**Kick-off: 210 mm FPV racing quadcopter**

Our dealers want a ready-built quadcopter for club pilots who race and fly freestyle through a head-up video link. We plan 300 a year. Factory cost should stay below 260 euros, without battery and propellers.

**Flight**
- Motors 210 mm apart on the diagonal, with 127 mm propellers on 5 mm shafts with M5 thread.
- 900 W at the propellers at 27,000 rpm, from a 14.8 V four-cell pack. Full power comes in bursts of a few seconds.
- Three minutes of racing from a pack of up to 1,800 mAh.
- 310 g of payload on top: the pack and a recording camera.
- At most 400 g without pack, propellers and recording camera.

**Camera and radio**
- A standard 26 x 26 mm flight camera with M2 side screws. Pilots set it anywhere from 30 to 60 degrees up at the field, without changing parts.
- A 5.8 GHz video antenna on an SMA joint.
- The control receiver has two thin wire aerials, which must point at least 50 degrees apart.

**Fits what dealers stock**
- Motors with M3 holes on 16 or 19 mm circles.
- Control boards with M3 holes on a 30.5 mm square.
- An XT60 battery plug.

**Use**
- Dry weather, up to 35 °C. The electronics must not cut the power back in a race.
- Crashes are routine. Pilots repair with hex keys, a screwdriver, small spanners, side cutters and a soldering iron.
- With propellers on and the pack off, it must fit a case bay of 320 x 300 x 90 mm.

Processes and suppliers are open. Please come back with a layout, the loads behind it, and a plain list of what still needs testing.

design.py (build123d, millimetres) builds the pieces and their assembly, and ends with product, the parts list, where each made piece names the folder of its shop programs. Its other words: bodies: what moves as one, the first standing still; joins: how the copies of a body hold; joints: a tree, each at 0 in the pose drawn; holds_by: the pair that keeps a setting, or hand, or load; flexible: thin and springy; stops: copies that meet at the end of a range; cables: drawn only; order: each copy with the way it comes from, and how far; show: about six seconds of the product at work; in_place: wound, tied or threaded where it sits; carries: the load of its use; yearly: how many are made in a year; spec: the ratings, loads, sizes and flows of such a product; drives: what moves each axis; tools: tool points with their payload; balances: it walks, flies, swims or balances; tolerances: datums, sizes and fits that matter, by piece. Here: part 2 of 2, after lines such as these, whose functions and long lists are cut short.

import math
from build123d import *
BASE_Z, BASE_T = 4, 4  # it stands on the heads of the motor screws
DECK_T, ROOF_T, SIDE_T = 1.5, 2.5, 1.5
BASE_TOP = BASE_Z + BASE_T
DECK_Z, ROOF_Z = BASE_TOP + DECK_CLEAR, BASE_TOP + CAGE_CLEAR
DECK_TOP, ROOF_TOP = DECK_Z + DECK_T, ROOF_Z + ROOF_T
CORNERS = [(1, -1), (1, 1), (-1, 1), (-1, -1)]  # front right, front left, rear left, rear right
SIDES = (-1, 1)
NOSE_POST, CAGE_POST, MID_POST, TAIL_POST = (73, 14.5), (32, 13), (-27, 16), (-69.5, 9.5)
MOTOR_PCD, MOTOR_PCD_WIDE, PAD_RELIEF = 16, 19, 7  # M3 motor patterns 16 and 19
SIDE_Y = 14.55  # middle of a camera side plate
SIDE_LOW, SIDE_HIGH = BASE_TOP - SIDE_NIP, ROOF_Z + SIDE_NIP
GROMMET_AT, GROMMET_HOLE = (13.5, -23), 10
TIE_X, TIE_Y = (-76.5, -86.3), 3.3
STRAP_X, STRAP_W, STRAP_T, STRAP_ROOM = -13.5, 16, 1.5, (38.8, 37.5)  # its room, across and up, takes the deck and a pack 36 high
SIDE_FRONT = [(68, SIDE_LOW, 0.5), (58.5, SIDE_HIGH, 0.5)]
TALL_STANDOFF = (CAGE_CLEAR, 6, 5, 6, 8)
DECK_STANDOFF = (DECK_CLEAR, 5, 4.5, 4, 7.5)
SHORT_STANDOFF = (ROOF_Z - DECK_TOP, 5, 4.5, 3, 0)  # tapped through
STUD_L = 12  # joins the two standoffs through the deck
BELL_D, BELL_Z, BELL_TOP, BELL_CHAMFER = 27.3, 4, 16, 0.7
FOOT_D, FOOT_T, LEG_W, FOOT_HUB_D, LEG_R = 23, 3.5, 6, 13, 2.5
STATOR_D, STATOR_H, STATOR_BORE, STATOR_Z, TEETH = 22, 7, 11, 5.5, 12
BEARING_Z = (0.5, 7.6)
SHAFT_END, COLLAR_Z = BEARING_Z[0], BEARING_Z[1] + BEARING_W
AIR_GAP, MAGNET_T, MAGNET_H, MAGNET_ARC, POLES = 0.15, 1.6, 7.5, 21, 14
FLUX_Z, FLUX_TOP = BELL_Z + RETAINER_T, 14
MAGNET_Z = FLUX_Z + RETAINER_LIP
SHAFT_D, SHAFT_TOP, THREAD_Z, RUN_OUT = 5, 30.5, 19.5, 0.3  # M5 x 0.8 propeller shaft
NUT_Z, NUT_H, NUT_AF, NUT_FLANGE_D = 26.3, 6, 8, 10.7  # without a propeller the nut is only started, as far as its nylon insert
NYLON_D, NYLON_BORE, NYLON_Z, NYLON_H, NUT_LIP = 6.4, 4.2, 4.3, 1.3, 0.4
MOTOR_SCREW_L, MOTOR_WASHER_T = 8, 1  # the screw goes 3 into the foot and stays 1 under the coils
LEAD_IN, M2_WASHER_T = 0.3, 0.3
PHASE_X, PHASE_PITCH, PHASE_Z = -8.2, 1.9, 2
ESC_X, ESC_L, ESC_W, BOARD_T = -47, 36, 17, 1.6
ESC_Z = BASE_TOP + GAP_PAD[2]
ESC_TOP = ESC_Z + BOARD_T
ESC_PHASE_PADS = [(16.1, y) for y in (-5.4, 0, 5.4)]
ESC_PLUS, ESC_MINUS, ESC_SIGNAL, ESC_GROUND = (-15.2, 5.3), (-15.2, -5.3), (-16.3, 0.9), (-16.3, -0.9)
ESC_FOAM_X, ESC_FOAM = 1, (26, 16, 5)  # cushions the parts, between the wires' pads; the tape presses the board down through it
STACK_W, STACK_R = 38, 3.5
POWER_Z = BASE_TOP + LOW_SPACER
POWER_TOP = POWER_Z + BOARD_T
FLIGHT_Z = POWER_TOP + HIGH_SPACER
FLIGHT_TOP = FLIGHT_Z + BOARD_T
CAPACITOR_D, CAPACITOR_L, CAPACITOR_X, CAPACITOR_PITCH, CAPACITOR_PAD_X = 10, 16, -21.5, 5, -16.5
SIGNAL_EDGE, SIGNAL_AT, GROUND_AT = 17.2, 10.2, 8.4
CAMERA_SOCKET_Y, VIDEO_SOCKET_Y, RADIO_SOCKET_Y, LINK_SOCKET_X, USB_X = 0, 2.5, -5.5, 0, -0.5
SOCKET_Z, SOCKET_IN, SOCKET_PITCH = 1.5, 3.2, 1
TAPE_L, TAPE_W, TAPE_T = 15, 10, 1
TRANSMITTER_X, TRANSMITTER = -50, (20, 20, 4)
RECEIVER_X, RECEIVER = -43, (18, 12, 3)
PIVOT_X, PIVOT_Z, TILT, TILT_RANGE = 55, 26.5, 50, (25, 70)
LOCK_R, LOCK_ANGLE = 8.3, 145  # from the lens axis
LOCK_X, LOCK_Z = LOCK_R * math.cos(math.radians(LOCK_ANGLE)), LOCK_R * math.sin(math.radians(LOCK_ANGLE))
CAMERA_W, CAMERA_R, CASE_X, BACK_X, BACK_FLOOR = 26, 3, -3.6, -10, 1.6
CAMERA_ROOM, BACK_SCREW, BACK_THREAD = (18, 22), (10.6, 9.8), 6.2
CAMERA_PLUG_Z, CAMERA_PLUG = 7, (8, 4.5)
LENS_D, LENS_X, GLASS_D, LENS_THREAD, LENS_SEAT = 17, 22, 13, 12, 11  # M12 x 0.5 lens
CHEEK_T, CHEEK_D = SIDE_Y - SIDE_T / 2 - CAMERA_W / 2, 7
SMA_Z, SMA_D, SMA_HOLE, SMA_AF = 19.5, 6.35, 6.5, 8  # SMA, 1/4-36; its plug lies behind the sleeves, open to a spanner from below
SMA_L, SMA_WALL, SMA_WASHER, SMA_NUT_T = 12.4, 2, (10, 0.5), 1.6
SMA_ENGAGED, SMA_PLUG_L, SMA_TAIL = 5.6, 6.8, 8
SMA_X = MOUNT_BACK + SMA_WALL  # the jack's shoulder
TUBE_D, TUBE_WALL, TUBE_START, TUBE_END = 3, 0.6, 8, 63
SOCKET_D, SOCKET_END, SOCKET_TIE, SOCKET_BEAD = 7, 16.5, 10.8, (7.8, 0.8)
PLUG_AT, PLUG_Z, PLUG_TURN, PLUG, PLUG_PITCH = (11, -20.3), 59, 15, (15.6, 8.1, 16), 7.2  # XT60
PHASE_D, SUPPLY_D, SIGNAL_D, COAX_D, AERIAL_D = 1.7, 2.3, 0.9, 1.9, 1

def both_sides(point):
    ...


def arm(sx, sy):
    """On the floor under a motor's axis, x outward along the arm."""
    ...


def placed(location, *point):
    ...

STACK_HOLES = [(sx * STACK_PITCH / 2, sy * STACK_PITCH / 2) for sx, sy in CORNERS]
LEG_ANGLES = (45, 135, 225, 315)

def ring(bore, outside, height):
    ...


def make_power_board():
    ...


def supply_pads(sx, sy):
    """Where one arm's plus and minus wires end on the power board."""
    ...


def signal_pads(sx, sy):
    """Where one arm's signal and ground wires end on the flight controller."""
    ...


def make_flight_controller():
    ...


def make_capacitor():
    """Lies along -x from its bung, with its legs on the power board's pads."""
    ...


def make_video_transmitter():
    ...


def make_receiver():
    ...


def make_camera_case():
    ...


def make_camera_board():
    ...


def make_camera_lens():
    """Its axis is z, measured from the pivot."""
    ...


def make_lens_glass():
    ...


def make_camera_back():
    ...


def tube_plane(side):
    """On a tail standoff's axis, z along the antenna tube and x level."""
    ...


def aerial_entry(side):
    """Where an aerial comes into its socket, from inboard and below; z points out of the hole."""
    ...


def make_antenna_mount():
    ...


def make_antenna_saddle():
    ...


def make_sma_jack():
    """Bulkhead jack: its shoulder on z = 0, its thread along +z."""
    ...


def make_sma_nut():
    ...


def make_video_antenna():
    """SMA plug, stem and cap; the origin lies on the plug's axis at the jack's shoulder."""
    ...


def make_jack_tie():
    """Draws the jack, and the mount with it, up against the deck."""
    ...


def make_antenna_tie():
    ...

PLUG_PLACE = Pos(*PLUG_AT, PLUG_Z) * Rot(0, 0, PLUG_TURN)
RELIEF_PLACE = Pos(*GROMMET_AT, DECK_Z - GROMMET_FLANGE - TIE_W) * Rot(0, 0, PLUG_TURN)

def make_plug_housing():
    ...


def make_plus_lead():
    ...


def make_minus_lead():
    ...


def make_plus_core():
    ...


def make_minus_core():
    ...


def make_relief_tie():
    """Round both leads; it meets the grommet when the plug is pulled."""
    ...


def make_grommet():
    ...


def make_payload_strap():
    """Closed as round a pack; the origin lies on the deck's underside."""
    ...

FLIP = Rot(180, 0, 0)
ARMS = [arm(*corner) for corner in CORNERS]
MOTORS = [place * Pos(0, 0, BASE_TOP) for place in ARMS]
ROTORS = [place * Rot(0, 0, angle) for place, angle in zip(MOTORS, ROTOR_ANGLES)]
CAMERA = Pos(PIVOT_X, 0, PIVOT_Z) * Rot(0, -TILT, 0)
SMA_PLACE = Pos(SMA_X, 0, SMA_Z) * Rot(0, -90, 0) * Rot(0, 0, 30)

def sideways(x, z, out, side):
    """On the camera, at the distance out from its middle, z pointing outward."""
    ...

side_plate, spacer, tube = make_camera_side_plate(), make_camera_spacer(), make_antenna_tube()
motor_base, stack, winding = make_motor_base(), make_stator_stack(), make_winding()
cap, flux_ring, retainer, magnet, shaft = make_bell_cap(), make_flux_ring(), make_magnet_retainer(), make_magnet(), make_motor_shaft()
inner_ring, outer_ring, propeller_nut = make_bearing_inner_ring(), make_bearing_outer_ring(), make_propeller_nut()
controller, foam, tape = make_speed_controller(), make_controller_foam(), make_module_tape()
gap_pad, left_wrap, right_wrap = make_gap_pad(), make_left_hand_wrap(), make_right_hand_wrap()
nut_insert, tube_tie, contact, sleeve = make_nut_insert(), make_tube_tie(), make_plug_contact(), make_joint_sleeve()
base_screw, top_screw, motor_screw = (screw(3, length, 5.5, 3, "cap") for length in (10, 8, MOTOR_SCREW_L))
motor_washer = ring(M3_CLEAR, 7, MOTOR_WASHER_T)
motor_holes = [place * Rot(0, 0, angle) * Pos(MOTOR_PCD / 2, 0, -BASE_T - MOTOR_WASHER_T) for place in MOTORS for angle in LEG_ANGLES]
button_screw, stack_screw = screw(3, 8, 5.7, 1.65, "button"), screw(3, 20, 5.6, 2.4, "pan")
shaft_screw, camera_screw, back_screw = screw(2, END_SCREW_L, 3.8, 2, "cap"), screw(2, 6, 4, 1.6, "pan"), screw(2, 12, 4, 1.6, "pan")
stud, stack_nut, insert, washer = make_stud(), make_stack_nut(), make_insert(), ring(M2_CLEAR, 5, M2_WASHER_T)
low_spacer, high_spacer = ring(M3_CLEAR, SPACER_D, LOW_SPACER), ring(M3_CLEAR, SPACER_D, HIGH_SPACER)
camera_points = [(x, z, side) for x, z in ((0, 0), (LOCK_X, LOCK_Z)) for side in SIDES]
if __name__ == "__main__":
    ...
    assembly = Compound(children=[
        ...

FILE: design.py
        *[Pos(*at, DECK_TOP) * top_screw for at in both_sides(TAIL_POST)],  # Top screw, thread lock
        *[Pos(*at, DECK_TOP) * button_screw for at in both_sides(MID_POST)],  # Deck screw, thread lock
        *[Pos(*at, DECK_Z + (DECK_T + STUD_L) / 2) * stud for at in both_sides(CAGE_POST)],  # Stud, thread lock
        *[place * motor_base for place in MOTORS],  # Motor base
        *[place * Pos(0, 0, STATOR_Z) * stack for place in MOTORS],  # Motor stator
        *[place * Pos(0, 0, STATOR_Z) * winding for place in MOTORS],  # Motor winding
        *[place * Pos(0, 0, z) * outer_ring for place in MOTORS for z in BEARING_Z],  # Bearing outer ring
        *[place * Pos(0, 0, z) * inner_ring for place in ROTORS for z in BEARING_Z],  # Bearing inner ring
        *[hole * motor_washer for hole in motor_holes],  # Motor washer
        *[hole * FLIP * motor_screw for hole in motor_holes],  # Motor screw, thread lock
        *[place * cap for place in ROTORS],  # Bell cap
        *[place * Pos(0, 0, FLUX_Z) * flux_ring for place in ROTORS],  # Rotor flux ring
        *[place * Pos(0, 0, BELL_Z) * retainer for place in ROTORS],  # Magnet retainer
        *[place * Rot(0, 0, k * 360 / POLES) * Pos(0, 0, MAGNET_Z) * magnet for place in ROTORS for k in range(POLES)],  # Rotor magnet
        *[place * shaft for place in ROTORS],  # Motor shaft
        *[place * Pos(0, 0, SHAFT_END - M2_WASHER_T) * washer for place in ROTORS],  # Shaft washer
        *[place * Pos(0, 0, SHAFT_END - M2_WASHER_T) * FLIP * shaft_screw for place in ROTORS],  # Shaft screw, thread lock
        *[place * Pos(0, 0, NUT_Z) * Rot(0, 0, 15) * propeller_nut for place in ROTORS],  # Propeller lock nut
        *[place * Pos(0, 0, NUT_Z + NYLON_Z) * nut_insert for place in ROTORS],  # Nut insert
        *[place * Pos(ESC_X, 0, BASE_TOP) * gap_pad for place in ARMS],  # Thermal pad
        *[place * Pos(ESC_X, 0, ESC_Z) * controller for place in ARMS],  # Speed controller
        *[place * Pos(ESC_X + ESC_FOAM_X, 0, ESC_TOP) * foam for place in ARMS],  # Controller foam
        *[place * left_wrap for place in ARMS[0::2]],  # Left hand wrap
        *[place * right_wrap for place in ARMS[1::2]],  # Right hand wrap
        Pos(0, 0, POWER_Z) * make_power_board(),  # Power board-1
        Pos(0, 0, FLIGHT_Z) * make_flight_controller(),  # Flight controller-1
        *[Pos(*at, BASE_Z) * FLIP * stack_screw for at in STACK_HOLES],  # Stack screw
        *[Pos(*at, BASE_TOP) * low_spacer for at in STACK_HOLES],  # Low spacer
        *[Pos(*at, POWER_TOP) * high_spacer for at in STACK_HOLES],  # High spacer
        *[Pos(*at, FLIGHT_TOP) * stack_nut for at in STACK_HOLES],  # Stack nut
        *[Pos(x, 0, z) * tape for x, z in ((CAPACITOR_X - CAPACITOR_L / 2, BASE_TOP), (TRANSMITTER_X, BASE_TOP), (RECEIVER_X, DECK_Z - TAPE_T))],  # Module tape
        Pos(CAPACITOR_X, 0, BASE_TOP + TAPE_T + CAPACITOR_D / 2) * make_capacitor(),  # Capacitor-1
        Pos(TRANSMITTER_X, 0, BASE_TOP + TAPE_T) * make_video_transmitter(),  # Video transmitter-1
        Pos(RECEIVER_X, 0, DECK_Z - TAPE_T) * FLIP * make_receiver(),  # Receiver-1
        CAMERA * make_camera_case(),  # Camera case-1
        CAMERA * make_camera_board(),  # Camera board-1
        CAMERA * Rot(0, 90, 0) * make_camera_lens(),  # Camera lens-1
        CAMERA * Rot(0, 90, 0) * Pos(0, 0, LENS_X - 1.2) * make_lens_glass(),  # Lens glass-1
        CAMERA * make_camera_back(),  # Camera back-1
        *[CAMERA * Pos(0, side * (CAMERA_W + CHEEK_T) / 2 + CHEEK_T / 2, 0) * Rot(90, 0, LOCK_ANGLE) * spacer for side in SIDES],  # Camera spacer
        *[sideways(LOCK_X, LOCK_Z, CAMERA_W / 2, side) * insert for side in SIDES],  # Insert
        *[sideways(x, z, SIDE_Y + SIDE_T / 2, side) * washer for x, z, side in camera_points],  # Camera washer
        *[sideways(x, z, SIDE_Y + SIDE_T / 2 + M2_WASHER_T, side) * camera_screw for x, z, side in camera_points],  # Camera screw, nylon patch
        *[CAMERA * Pos(BACK_X, sy * BACK_SCREW[0], sz * BACK_SCREW[1]) * Rot(0, -90, 0) * back_screw for sy, sz in CORNERS],  # Back screw
        make_antenna_mount(),  # Antenna mount-1
        make_antenna_saddle(),  # Antenna saddle-1
        *[tube_plane(side).offset(TUBE_START).location * tube for side in SIDES],  # Antenna tube
        *[tube_plane(side).offset(SOCKET_TIE).location * Rot(0, 0, 90 - 130 * side) * tube_tie for side in SIDES],  # Tube tie
        SMA_PLACE * make_sma_jack(),  # SMA jack-1
        SMA_PLACE * Pos(0, 0, SMA_WALL) * ring(SMA_HOLE, *SMA_WASHER),  # SMA lock washer-1
        SMA_PLACE * Pos(0, 0, SMA_WALL + SMA_WASHER[1]) * make_sma_nut(),  # SMA nut-1
        Pos(SMA_X, 0, SMA_Z) * make_video_antenna(),  # Video antenna-1
        Pos(TIE_X[0], 0, SMA_Z) * make_jack_tie(),  # Jack tie-1
        Pos(TIE_X[1], 0, SMA_Z) * make_antenna_tie(),  # Antenna tie-1
        Pos(*GROMMET_AT, DECK_Z) * make_grommet(),  # Grommet-1
        RELIEF_PLACE * make_relief_tie(),  # Relief tie-1
        Pos(STRAP_X, 0, DECK_Z) * make_payload_strap(),  # Payload strap-1
        PLUG_PLACE * make_plug_housing(),  # Battery plug-1
        *[PLUG_PLACE * Pos(side * PLUG_PITCH / 2, 0) * contact for side in SIDES],  # Plug contact
        make_plus_lead(),  # Plus lead-1
        make_minus_lead(),  # Minus lead-1
        make_plus_core(),  # Plus core-1
        make_minus_core(),  # Minus core-1
        PLUG_PLACE * Pos(-PLUG_PITCH / 2, 0) * sleeve,  # Plus sleeve-1
        PLUG_PLACE * Pos(PLUG_PITCH / 2, 0) * sleeve,  # Minus sleeve-1
    ])


# ======== Cables

def wire(d, finish, points, start, end, bodies=("frame", "frame")):
    """A cable through points, leaving along start and arriving along end."""
    at = [Vector(point) for point in points]
    ways = [Vector(start), *[(b - a).normalized() + (c - b).normalized() for a, b, c in zip(at, at[1:], at[2:])], Vector(end)]
    on = [bodies[0]] + [bodies[1]] * (len(at) - 1)
    return {"d": d, "finish": finish, "through": [[body, list(point), list(way.normalized())] for body, point, way in zip(on, at, ways)]}


def heading(location, *way):
    return tuple(Vector(placed(location, *way)) - Vector(placed(location, 0, 0, 0)))


def cores(colours, points, start, end, across=(0, 1, 0), **more):
    """The wires of one JST SH lead, side by side."""
    shifts = [Vector(across) * SOCKET_PITCH * (k - (len(colours) - 1) / 2) for k in range(len(colours))]
    return [wire(SIGNAL_D, f"{colour} plastic", [Vector(point) + shift for point in points], start, end, **more) for colour, shift in zip(colours, shifts)]


def arm_wires(sx, sy):
    """Three phases, the supply pair and the signal pair of one arm."""
    place, wires = arm(sx, sy), []
    inward = heading(place, -1, 0, 0)
    on_pad = lambda pad, d: placed(place, ESC_X + pad[0], pad[1], ESC_TOP + d / 2)
    for k, pad in zip((-1, 0, 1), ESC_PHASE_PADS):
        run = [(PHASE_X, k * PHASE_PITCH, BASE_TOP + PHASE_Z), (-14, k * PHASE_PITCH, BASE_TOP + PHASE_Z),
               (-20, k * 3.5, ESC_TOP), (-26, k * 5.1, ESC_TOP + PHASE_D / 2)]
        wires.append(wire(PHASE_D, "black rubber", [placed(place, *point) for point in run] + [on_pad(pad, PHASE_D)], inward, inward))
    z = POWER_TOP + SUPPLY_D / 2
    for pad, land, colour in zip((ESC_PLUS, ESC_MINUS), supply_pads(sx, sy), ("#d0202c rubber", "black rubber")):
        if pad[1] * sx * sy < 0:  # round the stack's corner to its front or rear edge
            run, end = [(23.2, 26.5), (22.4, 18), (20.2, 12.2)], (-sx, -0.6 * sy, 0)
        elif (sx, sy) == CORNERS[0]:  # round the battery leads
            run, end = [(14.5, 34), (7, 29.9), (0.4, 24)], (0, 1, 0)
        else:
            run, end = [(15, 34), (10, 25)], (0, -sy, 0)
        wires.append(wire(SUPPLY_D, colour, [on_pad(pad, SUPPLY_D), *[(sx * x, sy * y, z) for x, y in run], (*land, z)], inward, end))
    z = FLIGHT_TOP + SIGNAL_D / 2
    for pad, land, out, colour in zip((ESC_SIGNAL, ESC_GROUND), signal_pads(sx, sy), (0, SIGNAL_AT - GROUND_AT), ("white plastic", "black plastic")):
        if sx * sy < 0:
            run = [(20.8 - out / 2, 31.5 + out / 2, 11.7), (21.5 - out / 2, 25, 15.2), (23.2 - out / 2, 17, 17.5), (22.5, 12 - out, z - 0.5)]
            end = (-sx, 0, 0)
        else:
            run, end = [(19 + out / 2, 32.5 - out / 2, 11.7), (14.5, 27.5 - out, 15.5), (11 - out, 23, z - 1)], (0, -sy, 0)
        wires.append(wire(SIGNAL_D, colour, [on_pad(pad, SIGNAL_D), *[(sx * x, sy * y, h) for x, y, h in run], (*land, z)], inward, end))
    return wires


def aerial(side):
    """From the receiver's front end in a slack loop, under the mount's block and into its tube, where it slides freely."""
    tube, entry = tube_plane(side), aerial_entry(side)
    start = (RECEIVER_X + RECEIVER[0] / 2 - 1.5, 2.5, DECK_Z - TAPE_T - 1 - AERIAL_D / 2)
    loop = [start, (-30, 2.5, 23.9), (-26.5, 3.7, 24), (-25, 7, 24), (-26.5, 10.3, 23.9), (-30, 11.5, 23.8), (-40, 11, 22),
            (-51, 8.8, 17), (-59.5, 5, 13.1), (-65, 3.4, 11.7), (-70.5, 3.5, 11.3)]
    points = [*[(x, side * y, z) for x, y, z in loop], *[entry.from_local_coords((0, 0, out)) for out in (7, 2.5)],
              *[tube.from_local_coords((0, 0, along)) for along in (TUBE_START + 1.5, SOCKET_END, TUBE_END - 3)]]
    return wire(AERIAL_D, "grey plastic", points, (1, 0, 0), tube.z_dir)


def stack_wires():
    edge, high, low = STACK_W / 2, FLIGHT_TOP + SOCKET_Z, POWER_TOP + SOCKET_Z
    rear, transmitter_top, receiver_pads = (-1, 0, 0), BASE_TOP + TAPE_T + 1, DECK_Z - TAPE_T - 1
    transmitter_front = TRANSMITTER_X + TRANSMITTER[0] / 2
    camera = [placed(CAMERA, CASE_X - 4, 0, CAMERA_PLUG_Z), (41.5, -2, 18.5), (36, -5.5, 14), (29.5, -4.5, 14.5), (25, -1.5, 20), (edge, CAMERA_SOCKET_Y, high)]
    video = [(-edge, VIDEO_SOCKET_Y, high), (-29, 3.5, high), (-36.5, 5, 20.1), (-39.7, 5.5, 15.5), (transmitter_front - 1.3, 5.5, transmitter_top)]
    radio = [(-edge, RADIO_SOCKET_Y, high), (-27, -5.5, 21.9), (-34, -5.3, 21.8), (-41, -4.8, 19), (-48, -4.4, 16.2), (-54, -4, 15.4), (-57.2, -4, 16.4),
             (-58.6, -4, 19.4), (-57.3, -4, 22.4), (-54.2, -4, 23.5), (RECEIVER_X - RECEIVER[0] / 2 + 1.5, -4, receiver_pads - SIGNAL_D / 2)]  # slack to plug it in with the deck held 35 up
    link = [(LINK_SOCKET_X, edge, low), (LINK_SOCKET_X, edge + (high - low) / 2, (low + high) / 2), (LINK_SOCKET_X, edge, high)]
    coax = [(transmitter_front - 1.3, -8.5, transmitter_top + COAX_D / 2), (-45.5, -13.5, 11), (-48.3, -19.3, 12.6), (-46.7, -24.5, 15.2), (-41.2, -25.7, 17.4),
            (-36, -22, 18.4), (-33.2, -14.5, 19), (-33.4, -6.5, 19.5), (-39.5, -0.8, 20.3), (-52, 0, SMA_Z), (SMA_X + SMA_TAIL, 0, SMA_Z)]
    return [*cores(["red", "black", "yellow"], camera, heading(CAMERA, -1, 0, 0), rear, bodies=("camera", "frame")),
            *cores(["red", "black", "yellow", "white"], video, rear, (-0.2, 0, -1)),
            *cores(["white", "black", "red"], radio, rear, (1, 0, 0)),
            *cores(["red", "red", "black", "black", "black", "yellow"], link, (0, 1, 0), (0, -1, 0), across=(1, 0, 0)),
            wire(COAX_D, "#d9ab96 plastic", coax, (-0.55, -0.85, 0), rear)]


# ======== Product

def copies(name, first, last=None):
    return [f"{name}-{n}" for n in range(first, (last or first) + 1)]


def of_motor(name, n, each=1):
    return copies(name, each * (n - 1) + 1, each * n)


def thread(d, pitch, start, end, male=False):
    return {"male": male, "d": d, "pitch": pitch, "from": list(start), "to": list(end)}


def standoff_threads(length, flats, waist, end, depth):
    spans = [(0, depth), (length, length - depth)] if depth else [(0, length)]
    return [thread(3, 0.5, (0, 0, a), (0, 0, b)) for a, b in spans]


def put(names, way=(0, 0, 1), travel=40, **more):
    return {"put": [names] if isinstance(names, str) else names, "from": list(way), "travel": travel, **more}


BELOW, AFT = (0, 0, -1), (-1, 0, 0)
NUMBERS = (1, 2, 3, 4)
MOTOR_SCREW, SHAFT_SCREW, STUD = "Motor screw, thread lock", "Shaft screw, thread lock", "Stud, thread lock"
BASE_SCREW, TOP_SCREW, DECK_SCREW = "Base screw, thread lock", "Top screw, thread lock", "Deck screw, thread lock"
TILT_SCREW = "Camera screw, nylon patch"
STATOR_PIECES = {"Motor base": 1, "Motor stator": 1, "Motor winding": 1, "Bearing outer ring": 2}  # copies in one motor
ROTOR_PIECES = {"Bell cap": 1, "Rotor flux ring": 1, "Magnet retainer": 1, "Rotor magnet": POLES, "Motor shaft": 1, "Bearing inner ring": 2,
                "Shaft washer": 1, SHAFT_SCREW: 1}
NUT_PIECES = {"Propeller lock nut": 1, "Nut insert": 1}


def unit(pieces, n):
    return [copy for name, each in pieces.items() for copy in of_motor(name, n, each)]


def motor_steps(n):
    return [put(unit(STATOR_PIECES | ROTOR_PIECES, n), travel=15),
            put(of_motor("Motor washer", n, 4), BELOW, 5), put(of_motor(MOTOR_SCREW, n, 4), BELOW, 12)]


def controller_joins(n):
    return [[f"Thermal pad-{n}", "Base plate-1", "glue"], [f"Speed controller-{n}", f"Thermal pad-{n}", "glue"],
            [f"Controller foam-{n}", f"Speed controller-{n}", "glue"],
            [f"{'Left' if n % 2 else 'Right'} hand wrap-{(n + 1) // 2}", "Base plate-1", "glue"]]


def camera_steps():
    back = heading(CAMERA, -1, 0, 0)
    steps = [{"put": ["Camera case-1", "Camera board-1", "Camera lens-1", "Lens glass-1"]},
             put("Camera back-1", back, 15), put(copies("Back screw", 1, 4), back, 15)]
    for k, side in zip((1, 2), SIDES):
        pairs = [[f"{name}-{k}", f"{name}-{k + 2}"] for name in ("Camera washer", TILT_SCREW)]
        steps += [put(names, (0, side, 0), 10) for names in (f"Insert-{k}", f"Camera spacer-{k}", f"Camera side plate-{k}", *pairs)]
    return steps


BLACK_6061 = {"material": "aluminium 6061-T6", "finish": "black anodised"}
BLACK_7075 = {"material": "aluminium 7075-T6", "finish": "black anodised"}
NYLON = {"material": "PA6", "finish": "black plastic"}
MOTOR = "brushless outrunner motor 2207, 2500 KV, 16.8 V 40 A, sensorless, M5 shaft, balanced, with leads"
LOCK_NUT = "flanged nylon-insert lock nut M5, low, aluminium"
FPV_CAMERA = "FPV camera 26 x 26, 5 V 0.7 W, M12 lens"
XT60 = "XT60 battery plug, 60 A"
PIGTAIL = "SMA bulkhead jack, 12.4 thread, on RG178"
WRAP_TAPE = {"bought": "PVC insulating tape 19 mm", "material": "PVC", "finish": "#37383c plastic", "grams": 0.8, "flexible": True}
TIE = {"bought": "cable tie 2.5 x 100, nylon, 80 N", **NYLON, "grams": 0.15, "flexible": True}
JACKET = {"bought": "silicone wire 14 AWG, stranded copper", "material": "silicone", "grams": 0.35, "flexible": True}
CORE = {"bought": JACKET["bought"], "material": "copper", "finish": "nickel", "grams": 1.15}
SHRINK = {"bought": "heat-shrink sleeve 6 mm", "material": "PVC", "grams": 0.1, "flexible": True}

product = {
    "name": "FPV racing quadcopter, Speed Addict 210-R V2",
    "yearly": 300,
    "pieces": {
        "Base plate": {"folder": "base_plate", **BLACK_7075},
        "Deck": {"folder": "deck", **BLACK_7075},
        "Cage roof": {"folder": "cage_roof", **BLACK_7075},
        "Camera side plate": {"folder": "camera_side_plate", **BLACK_7075},
        "Tall standoff": {"folder": "tall_standoff", **BLACK_6061, "threads": standoff_threads(*TALL_STANDOFF)},
        "Deck standoff": {"folder": "deck_standoff", **BLACK_6061, "threads": standoff_threads(*DECK_STANDOFF)},
        "Short standoff": {"folder": "short_standoff", **BLACK_6061, "threads": standoff_threads(*SHORT_STANDOFF)},
        "Speed controller": {"folder": "speed_controller", "material": "FR4", "finish": "black plastic"},
        "Power board": {"folder": "power_board", "material": "FR4", "finish": "black plastic"},
        "Flight controller": {"folder": "flight_controller", "material": "FR4", "finish": "black plastic"},
        "Controller foam": {"folder": "controller_foam", "material": "foam", "finish": "black rubber"},
        "Module tape": {"folder": "module_tape", "material": "foam", "finish": "black rubber"},
        "Camera back": {"folder": "camera_back", "material": "PETG", "finish": "black plastic"},
        "Camera spacer": {"folder": "camera_spacer", "material": "PETG", "finish": "black plastic"},
        "Antenna mount": {"folder": "antenna_mount", "material": "PETG", "finish": "#26262a plastic"},
        "Antenna saddle": {"folder": "antenna_saddle", "material": "PETG", "finish": "#26262a plastic"},
        "Antenna tube": {"folder": "antenna_tube", "material": "PA6", "finish": "black plastic"},
        "Motor base": {"bought": MOTOR, **BLACK_7075, "grams": 2.5,
                       "threads": [thread(3, 0.5, *[placed(Rot(0, 0, angle), MOTOR_PCD / 2, 0, z) for z in (0, FOOT_T)]) for angle in LEG_ANGLES]},
        "Motor stator": {"bought": MOTOR, "material": "electrical steel M270-35A", "finish": "#4d5a50 paint", "grams": 7.5},
        "Motor winding": {"bought": MOTOR, "material": "copper", "finish": "nickel", "grams": 6},
        "Bearing outer ring": {"bought": MOTOR, "material": "bearing steel 100Cr6", "finish": "steel", "grams": 0.7},
        "Bearing inner ring": {"bought": MOTOR, "material": "bearing steel 100Cr6", "finish": "steel", "grams": 0.3},
        "Bell cap": {"bought": MOTOR, **BLACK_7075, "grams": 1.7},
        "Rotor flux ring": {"bought": MOTOR, "material": "mild steel S235", "finish": "black paint", "grams": 5.4},
        "Magnet retainer": {"bought": MOTOR, "material": "aluminium 6061-T6", "finish": "aluminium", "grams": 0.5},
        "Rotor magnet": {"bought": MOTOR, "material": "neodymium", "finish": "nickel", "grams": 0.39},
        "Motor shaft": {"bought": MOTOR, "material": "titanium Ti-6Al-4V", "finish": "titanium", "grams": 2,
                        "threads": [thread(SHAFT_D, 0.8, (0, 0, SHAFT_TOP), (0, 0, THREAD_Z), True)]},
        "Shaft washer": {"bought": MOTOR, "material": "phosphor bronze", "finish": "bronze", "grams": 0.04},
        SHAFT_SCREW: {"bought": MOTOR, "material": "steel", "finish": "blackened steel", "grams": 0.25},
        "Propeller lock nut": {"bought": LOCK_NUT, **BLACK_7075, "grams": 0.65, "threads": [thread(SHAFT_D, 0.8, (0, 0, 0), (0, 0, NYLON_Z))]},
        "Nut insert": {"bought": LOCK_NUT, "material": "PA6", "finish": "#8b968f plastic", "grams": 0.03},
        BASE_SCREW: {"bought": "ISO4762 M3x10", **BLACK_7075},
        TOP_SCREW: {"bought": "ISO4762 M3x8", **BLACK_7075},
        DECK_SCREW: {"bought": "ISO7380 M3x8", "finish": "blackened steel"},
        STUD: {"bought": "ISO4026 M3x12"},
        MOTOR_SCREW: {"bought": f"ISO4762 M3x{MOTOR_SCREW_L}", "finish": "blackened steel"},
        "Motor washer": {"bought": "spacer washer M3, 3.2 x 7 x 1, aluminium", **BLACK_6061, "grams": 0.08},
        "Stack screw": {"bought": "ISO7045 M3x20", **NYLON},
        "Stack nut": {"bought": "ISO4032 M3", **NYLON},
        "Low spacer": {"bought": "round spacer M3 x 3, bore 3.2, outside 6, nylon", **NYLON, "grams": 0.07},
        "High spacer": {"bought": "round spacer M3 x 6, bore 3.2, outside 6, nylon", **NYLON, "grams": 0.14},
        TILT_SCREW: {"bought": "ISO7045 M2x6", "finish": "blackened steel"},
        "Camera washer": {"bought": "ISO7089 M2", "finish": "blackened steel"},
        "Back screw": {"bought": "ISO7045 M2x12"},
        "Insert": {"bought": "INSERT M2x4"},
        "Thermal pad": {"bought": "thermal gap pad 1 mm, 3 W/mK, 5 kV, glass-reinforced, self-adhesive", "material": "silicone", "finish": "grey rubber", "grams": 1.35},
        "Left hand wrap": WRAP_TAPE,
        "Right hand wrap": WRAP_TAPE,
        "Capacitor": {"bought": "electrolytic capacitor 470 uF 35 V, low ESR, 10 x 16", "material": "aluminium", "finish": "black plastic", "grams": 2.2},
        "Video transmitter": {"bought": "video transmitter module 5.8 GHz 200 mW, 5 V 2 W", "material": "FR4", "finish": "black plastic", "grams": 4.5},
        "Receiver": {"bought": "radio receiver module 2.4 GHz, non-inverted serial output (i-BUS), 5 V 0.2 W", "material": "FR4", "finish": "black plastic", "grams": 1.6},
        "Camera case": {"bought": FPV_CAMERA, "material": "ABS", "finish": "black plastic", "grams": 3.5,
                        "threads": [thread(LENS_THREAD, 0.5, (LENS_SEAT, 0, 0), (1.5, 0, 0)),
                                    *[thread(2, 0.4, (0, side * CAMERA_W / 2, 0), (0, side * CAMERA_ROOM[0] / 2, 0)) for side in SIDES],
                                    *[thread(2, 0.4, (CASE_X, sy * BACK_SCREW[0], sz * BACK_SCREW[1]), (CASE_X + BACK_THREAD, sy * BACK_SCREW[0], sz * BACK_SCREW[1]))
                                      for sy, sz in CORNERS]]},
        "Camera board": {"bought": FPV_CAMERA, "material": "FR4", "finish": "green plastic", "grams": 2.5},
        "Camera lens": {"bought": FPV_CAMERA, **BLACK_6061, "grams": 5,
                        "threads": [thread(LENS_THREAD, 0.5, (0, 0, LENS_SEAT), (0, 0, 3), True)]},
        "Lens glass": {"bought": FPV_CAMERA, "material": "glass", "finish": "#2b3640 glass", "grams": 0.5},
        "SMA jack": {"bought": PIGTAIL, "material": "brass", "finish": "gold", "grams": 3.2,
                     "threads": [thread(SMA_D, 0.706, (0, 0, 0), (0, 0, SMA_L), True)]},
        "SMA lock washer": {"bought": "SMA toothed lock washer 1/4", "material": "phosphor bronze", "finish": "gold", "grams": 0.15},
        "SMA nut": {"bought": "SMA panel nut 1/4-36", "material": "brass", "finish": "gold", "grams": 0.3,
                    "threads": [thread(SMA_D, 0.706, (0, 0, 0), (0, 0, SMA_NUT_T))]},
        "Video antenna": {"bought": "5.8 GHz circularly polarised antenna, SMA plug", "material": "PC", "finish": "black plastic", "grams": 7.5,
                          "threads": [thread(SMA_D, 0.706, (SMA_ENGAGED - SMA_L, 0, 0), (-SMA_L, 0, 0))]},
        "Jack tie": TIE,
        "Antenna tie": TIE,
        "Tube tie": TIE,
        "Relief tie": TIE,
        "Payload strap": {"bought": "hook-and-loop strap 16 x 300 x 1.5, nylon", **NYLON, "grams": 5, "flexible": True},
        "Grommet": {"bought": "rubber grommet for a 10 mm hole, 1.5 mm panel", "material": "rubber", "finish": "black rubber", "grams": 0.55, "flexible": True},
        "Battery plug": {"bought": XT60, **NYLON, "grams": 1.3},
        "Plug contact": {"bought": XT60, "material": "brass", "finish": "gold", "grams": 1.1},
        "Plus lead": {**JACKET, "finish": "#d0202c rubber"},
        "Minus lead": {**JACKET, "finish": "black rubber"},
        "Plus core": CORE,
        "Minus core": CORE,
        "Plus sleeve": {**SHRINK, "finish": "#d84048 plastic"},
        "Minus sleeve": {**SHRINK, "finish": "#2c2c30 plastic"},
    },
    "bodies": {
        "frame": ["Base plate-1"],
        **{f"rotor {n}": unit(ROTOR_PIECES | NUT_PIECES, n) for n in NUMBERS},
        "camera": ["Camera case-1", "Camera board-1", "Camera lens-1", "Lens glass-1", "Camera back-1", *copies("Camera spacer", 1, 2), *copies("Insert", 1, 2),
                   *copies("Camera washer", 1, 4), *copies(TILT_SCREW, 1, 4), *copies("Back screw", 1, 4)],
    },
    "joins": [
        *[join for n in NUMBERS for join in controller_joins(n)],
        ["Module tape-1", "Base plate-1", "glue"], ["Capacitor-1", "Module tape-1", "glue"], ["Capacitor-1", "Power board-1", "solder"],
        ["Module tape-2", "Base plate-1", "glue"], ["Video transmitter-1", "Module tape-2", "glue"],
        ["Module tape-3", "Deck-1", "glue"], ["Receiver-1", "Module tape-3", "glue"],
        *[[f"Insert-{k}", "Camera back-1", "press"] for k in (1, 2)],  # knurled and melted in
        *[[f"Antenna tube-{k}", "Antenna mount-1", "press"] for k in (1, 2)],  # pushed by hand between the slit socket's jaws
        *[[f"Tube tie-{k}", "Antenna mount-1", "tie"] for k in (1, 2)],  # every "tie" but the payload strap's is a ratchet cable tie
        *[["Jack tie-1", other, "tie"] for other in ("Deck-1", "SMA jack-1")],
        *[["Antenna tie-1", other, "tie"] for other in ("Deck-1", "Video antenna-1", "Antenna saddle-1")],
        ["Lens glass-1", "Camera lens-1", "glue"], *[[f"Plug contact-{k}", "Battery plug-1", "press"] for k in (1, 2)],
        ["Grommet-1", "Deck-1", "snap"],
        ["Payload strap-1", "Deck-1", "tie"],  # hook and loop
        *[join for k, pole in ((1, "Plus"), (2, "Minus")) for join in (
            [f"{pole} core-1", "Power board-1", "solder"], [f"{pole} core-1", f"Plug contact-{k}", "solder"],
            ["Relief tie-1", f"{pole} lead-1", "tie"], [f"{pole} sleeve-1", f"{pole} lead-1", "crimp"])],
    ],
    "joints": [
        *[{"name": f"rotor {n}", "type": "hinge", "on": "frame", "moves": f"rotor {n}", "at": placed(place, 0, 0, STATOR_Z), "axis": [0, 0, 1]}
          for n, place in zip(NUMBERS, MOTORS)],
        {"name": "camera tilt", "type": "hinge", "on": "frame", "moves": "camera", "at": [PIVOT_X, 0, PIVOT_Z], "axis": [0, -1, 0],
         "range": [end - TILT for end in TILT_RANGE], "holds_by": ["Camera washer-3", "Camera side plate-1"]},
    ],
    "stops": [{"joint": "camera tilt", "at": end - TILT, "between": [f"{TILT_SCREW}-3", "Camera side plate-1"]} for end in TILT_RANGE],
    # 2500 KV gives 3.8 mN m an ampere: 21 A at the rated torque, 40 A at the peak; 27,000 rpm under load
    "drives": [{"joint": f"rotor {n}", "by": [f"Motor stator-{n}", f"Rotor flux ring-{n}"], "rated": 0.08, "peak": 0.15, "speed": 162000, "brake": False}
               for n in NUMBERS],
    "tools": [{"on": "Deck-1", "at": [0, 0, DECK_TOP], "payload_kg": 0.31}],  # battery and recording camera
    "carries": [{"on": ["Deck-1"], "newtons": 25}],  # that payload at full thrust
    "balances": True,  # it flies
    "tolerances": {
        "Camera side plate": {"general": "ISO 2768-mK", "datums": [[SIDE_FRONT[0][0] - 2, SIDE_LOW, SIDE_T / 2], [PIVOT_X, PIVOT_Z - 5, 0]],
                              "features": [{"at": [SIDE_FRONT[1][0] - 2, SIDE_HIGH, SIDE_T / 2], "place": 0.04}]},
        **{name: {"general": "ISO 2768-mK", "datums": [[2, 0, 0]], "features": [{"at": [2, 0, sizes[0]], "place": 0.03}]}
           for name, sizes in (("Tall standoff", TALL_STANDOFF), ("Deck standoff", DECK_STANDOFF), ("Short standoff", SHORT_STANDOFF))},
    },
    # Pack rail: 4 cells, 14.8 V (16.8 V full), 60 A, and up to 160 A for a second; XT60 and 14 AWG leads to the power board, 470 uF across it.
    #   Like every racing quadcopter it has no fuse: unplugging isolates, the radio disarms, and the overlay warns of a low pack.
    #   Each speed controller: pack rail on an 18 AWG pair, 30 A (40 A peak); DShot on a 28 AWG pair from the flight controller.
    #   Its loss goes through the thermal pad into the arm, in the propeller's wash; its processor cuts the power back when hot.
    #   Each motor: three 20 AWG phase wires from its speed controller, which reads the rotor's place from the back-EMF; no brake or encoder.
    # 5 V rail: converter on the power board, 2.5 A; six-wire link to the flight controller, with the pack's divided voltage.
    #   Camera 0.15 A (5 V, ground, video), transmitter 0.4 A (5 V, ground, video, control), receiver 0.04 A (5 V, ground, serial): JST SH leads.
    #   The two three-pin leads, camera and receiver, have one pin-out: 1 is 5 V, 2 ground, 3 the signal.
    #   The transmitter's control line has serial port 1, the receiver port 2.
    # 3.3 V rail: regulator on the flight controller, 0.2 A; processor, gyro, barometer, overlay chip and log memory.
    "cables": [*[cable for corner in CORNERS for cable in arm_wires(*corner)], *stack_wires(), *[aerial(side) for side in SIDES]],

    "order": [
        {"put": ["Base plate-1"]},
        put(copies("Tall standoff", 1, 2) + copies("Deck standoff", 1, 6), travel=10), put(copies(BASE_SCREW, 1, 8), BELOW, 15),
        *[step for n in NUMBERS for step in motor_steps(n)],
        *[put(copies(name, 1, 4), travel=10) for name in ("Thermal pad", "Speed controller", "Controller foam")],
        put(copies("Stack screw", 1, 4), BELOW, 25), put(copies("Low spacer", 1, 4), travel=20), put("Power board-1"),
        put(copies("Module tape", 1, 2), travel=20), put(["Capacitor-1", "Video transmitter-1"], travel=20),
        put(copies("High spacer", 1, 4), travel=20), put("Flight controller-1"), put(copies("Stack nut", 1, 4), travel=10),
        {"put": copies("Left hand wrap", 1, 2) + copies("Right hand wrap", 1, 2), "in_place": "wound"},
        {"group": "tail", "steps": [
            {"put": ["Antenna mount-1"]}, put("SMA jack-1", (1, 0, 0), 22), put("SMA lock washer-1", AFT, 12), put("SMA nut-1", AFT, 12),
            *[put(f"Antenna tube-{k}", tube_plane(side).z_dir, 12) for k, side in zip((1, 2), SIDES)],
            {"put": copies("Tube tie", 1, 2), "in_place": "tied"}]},
        put("@tail", travel=20),
        # The camera is plugged in while the flight controller lies open, the receiver while the deck is held over it
        {"group": "camera", "steps": camera_steps()}, put("@camera", travel=45),
        {"group": "deck", "steps": [{"put": ["Deck-1"]}, put("Grommet-1", travel=8), put("Module tape-3", BELOW, 8), put("Receiver-1", BELOW, 8)]},
        put("@deck", travel=15), put(copies(TOP_SCREW, 5, 6) + copies(DECK_SCREW, 1, 2) + copies(STUD, 1, 2), travel=15),
        put("Video antenna-1", AFT, 15), {"put": ["Antenna saddle-1"], "path": [[-5.5, 0, 0], [-5.5, 0, 10]]},
        {"put": ["Jack tie-1", "Antenna tie-1"], "in_place": "tied"},
        # The leads are soldered to the power board on the bench, and bend aside until the deck's grommet is threaded over them
        *[{"put": [f"{pole} lead-1", f"{pole} core-1"], "in_place": "threaded"} for pole in ("Plus", "Minus")],
        {"put": ["Relief tie-1"], "in_place": "tied"},
        put(["Plus sleeve-1", "Minus sleeve-1"], travel=15), put(["Battery plug-1", *copies("Plug contact", 1, 2)], travel=10),
        put(copies("Short standoff", 1, 2), travel=10),
        {"put": ["Cage roof-1"], "path": [[0, 0, 3], [-6, 0, 3], [-6, 0, 25]]},
        put(copies(TOP_SCREW, 1, 4), travel=12), *[put(unit(NUT_PIECES, n), travel=10) for n in NUMBERS],
        {"put": ["Payload strap-1"], "in_place": "threaded"},
    ],
    "show": [
        {"move": {"camera tilt": TILT_RANGE[0] - TILT}, "seconds": 1}, {"move": {"camera tilt": TILT_RANGE[1] - TILT}, "seconds": 1},
        {"move": {"camera tilt": 0, **{f"rotor {n}": 360 * (-1) ** (n + 1) for n in NUMBERS}}, "seconds": 1.5},
        {"move": {f"rotor {n}": 2880 * (-1) ** (n + 1) for n in NUMBERS}, "seconds": 3, "steady": True},
    ],
    "spec": {"grams": 335, "volts": 14.8, "watts": 900, "rpm": 27000, "mates": [["Motor shaft-1", "M5"]]},
}
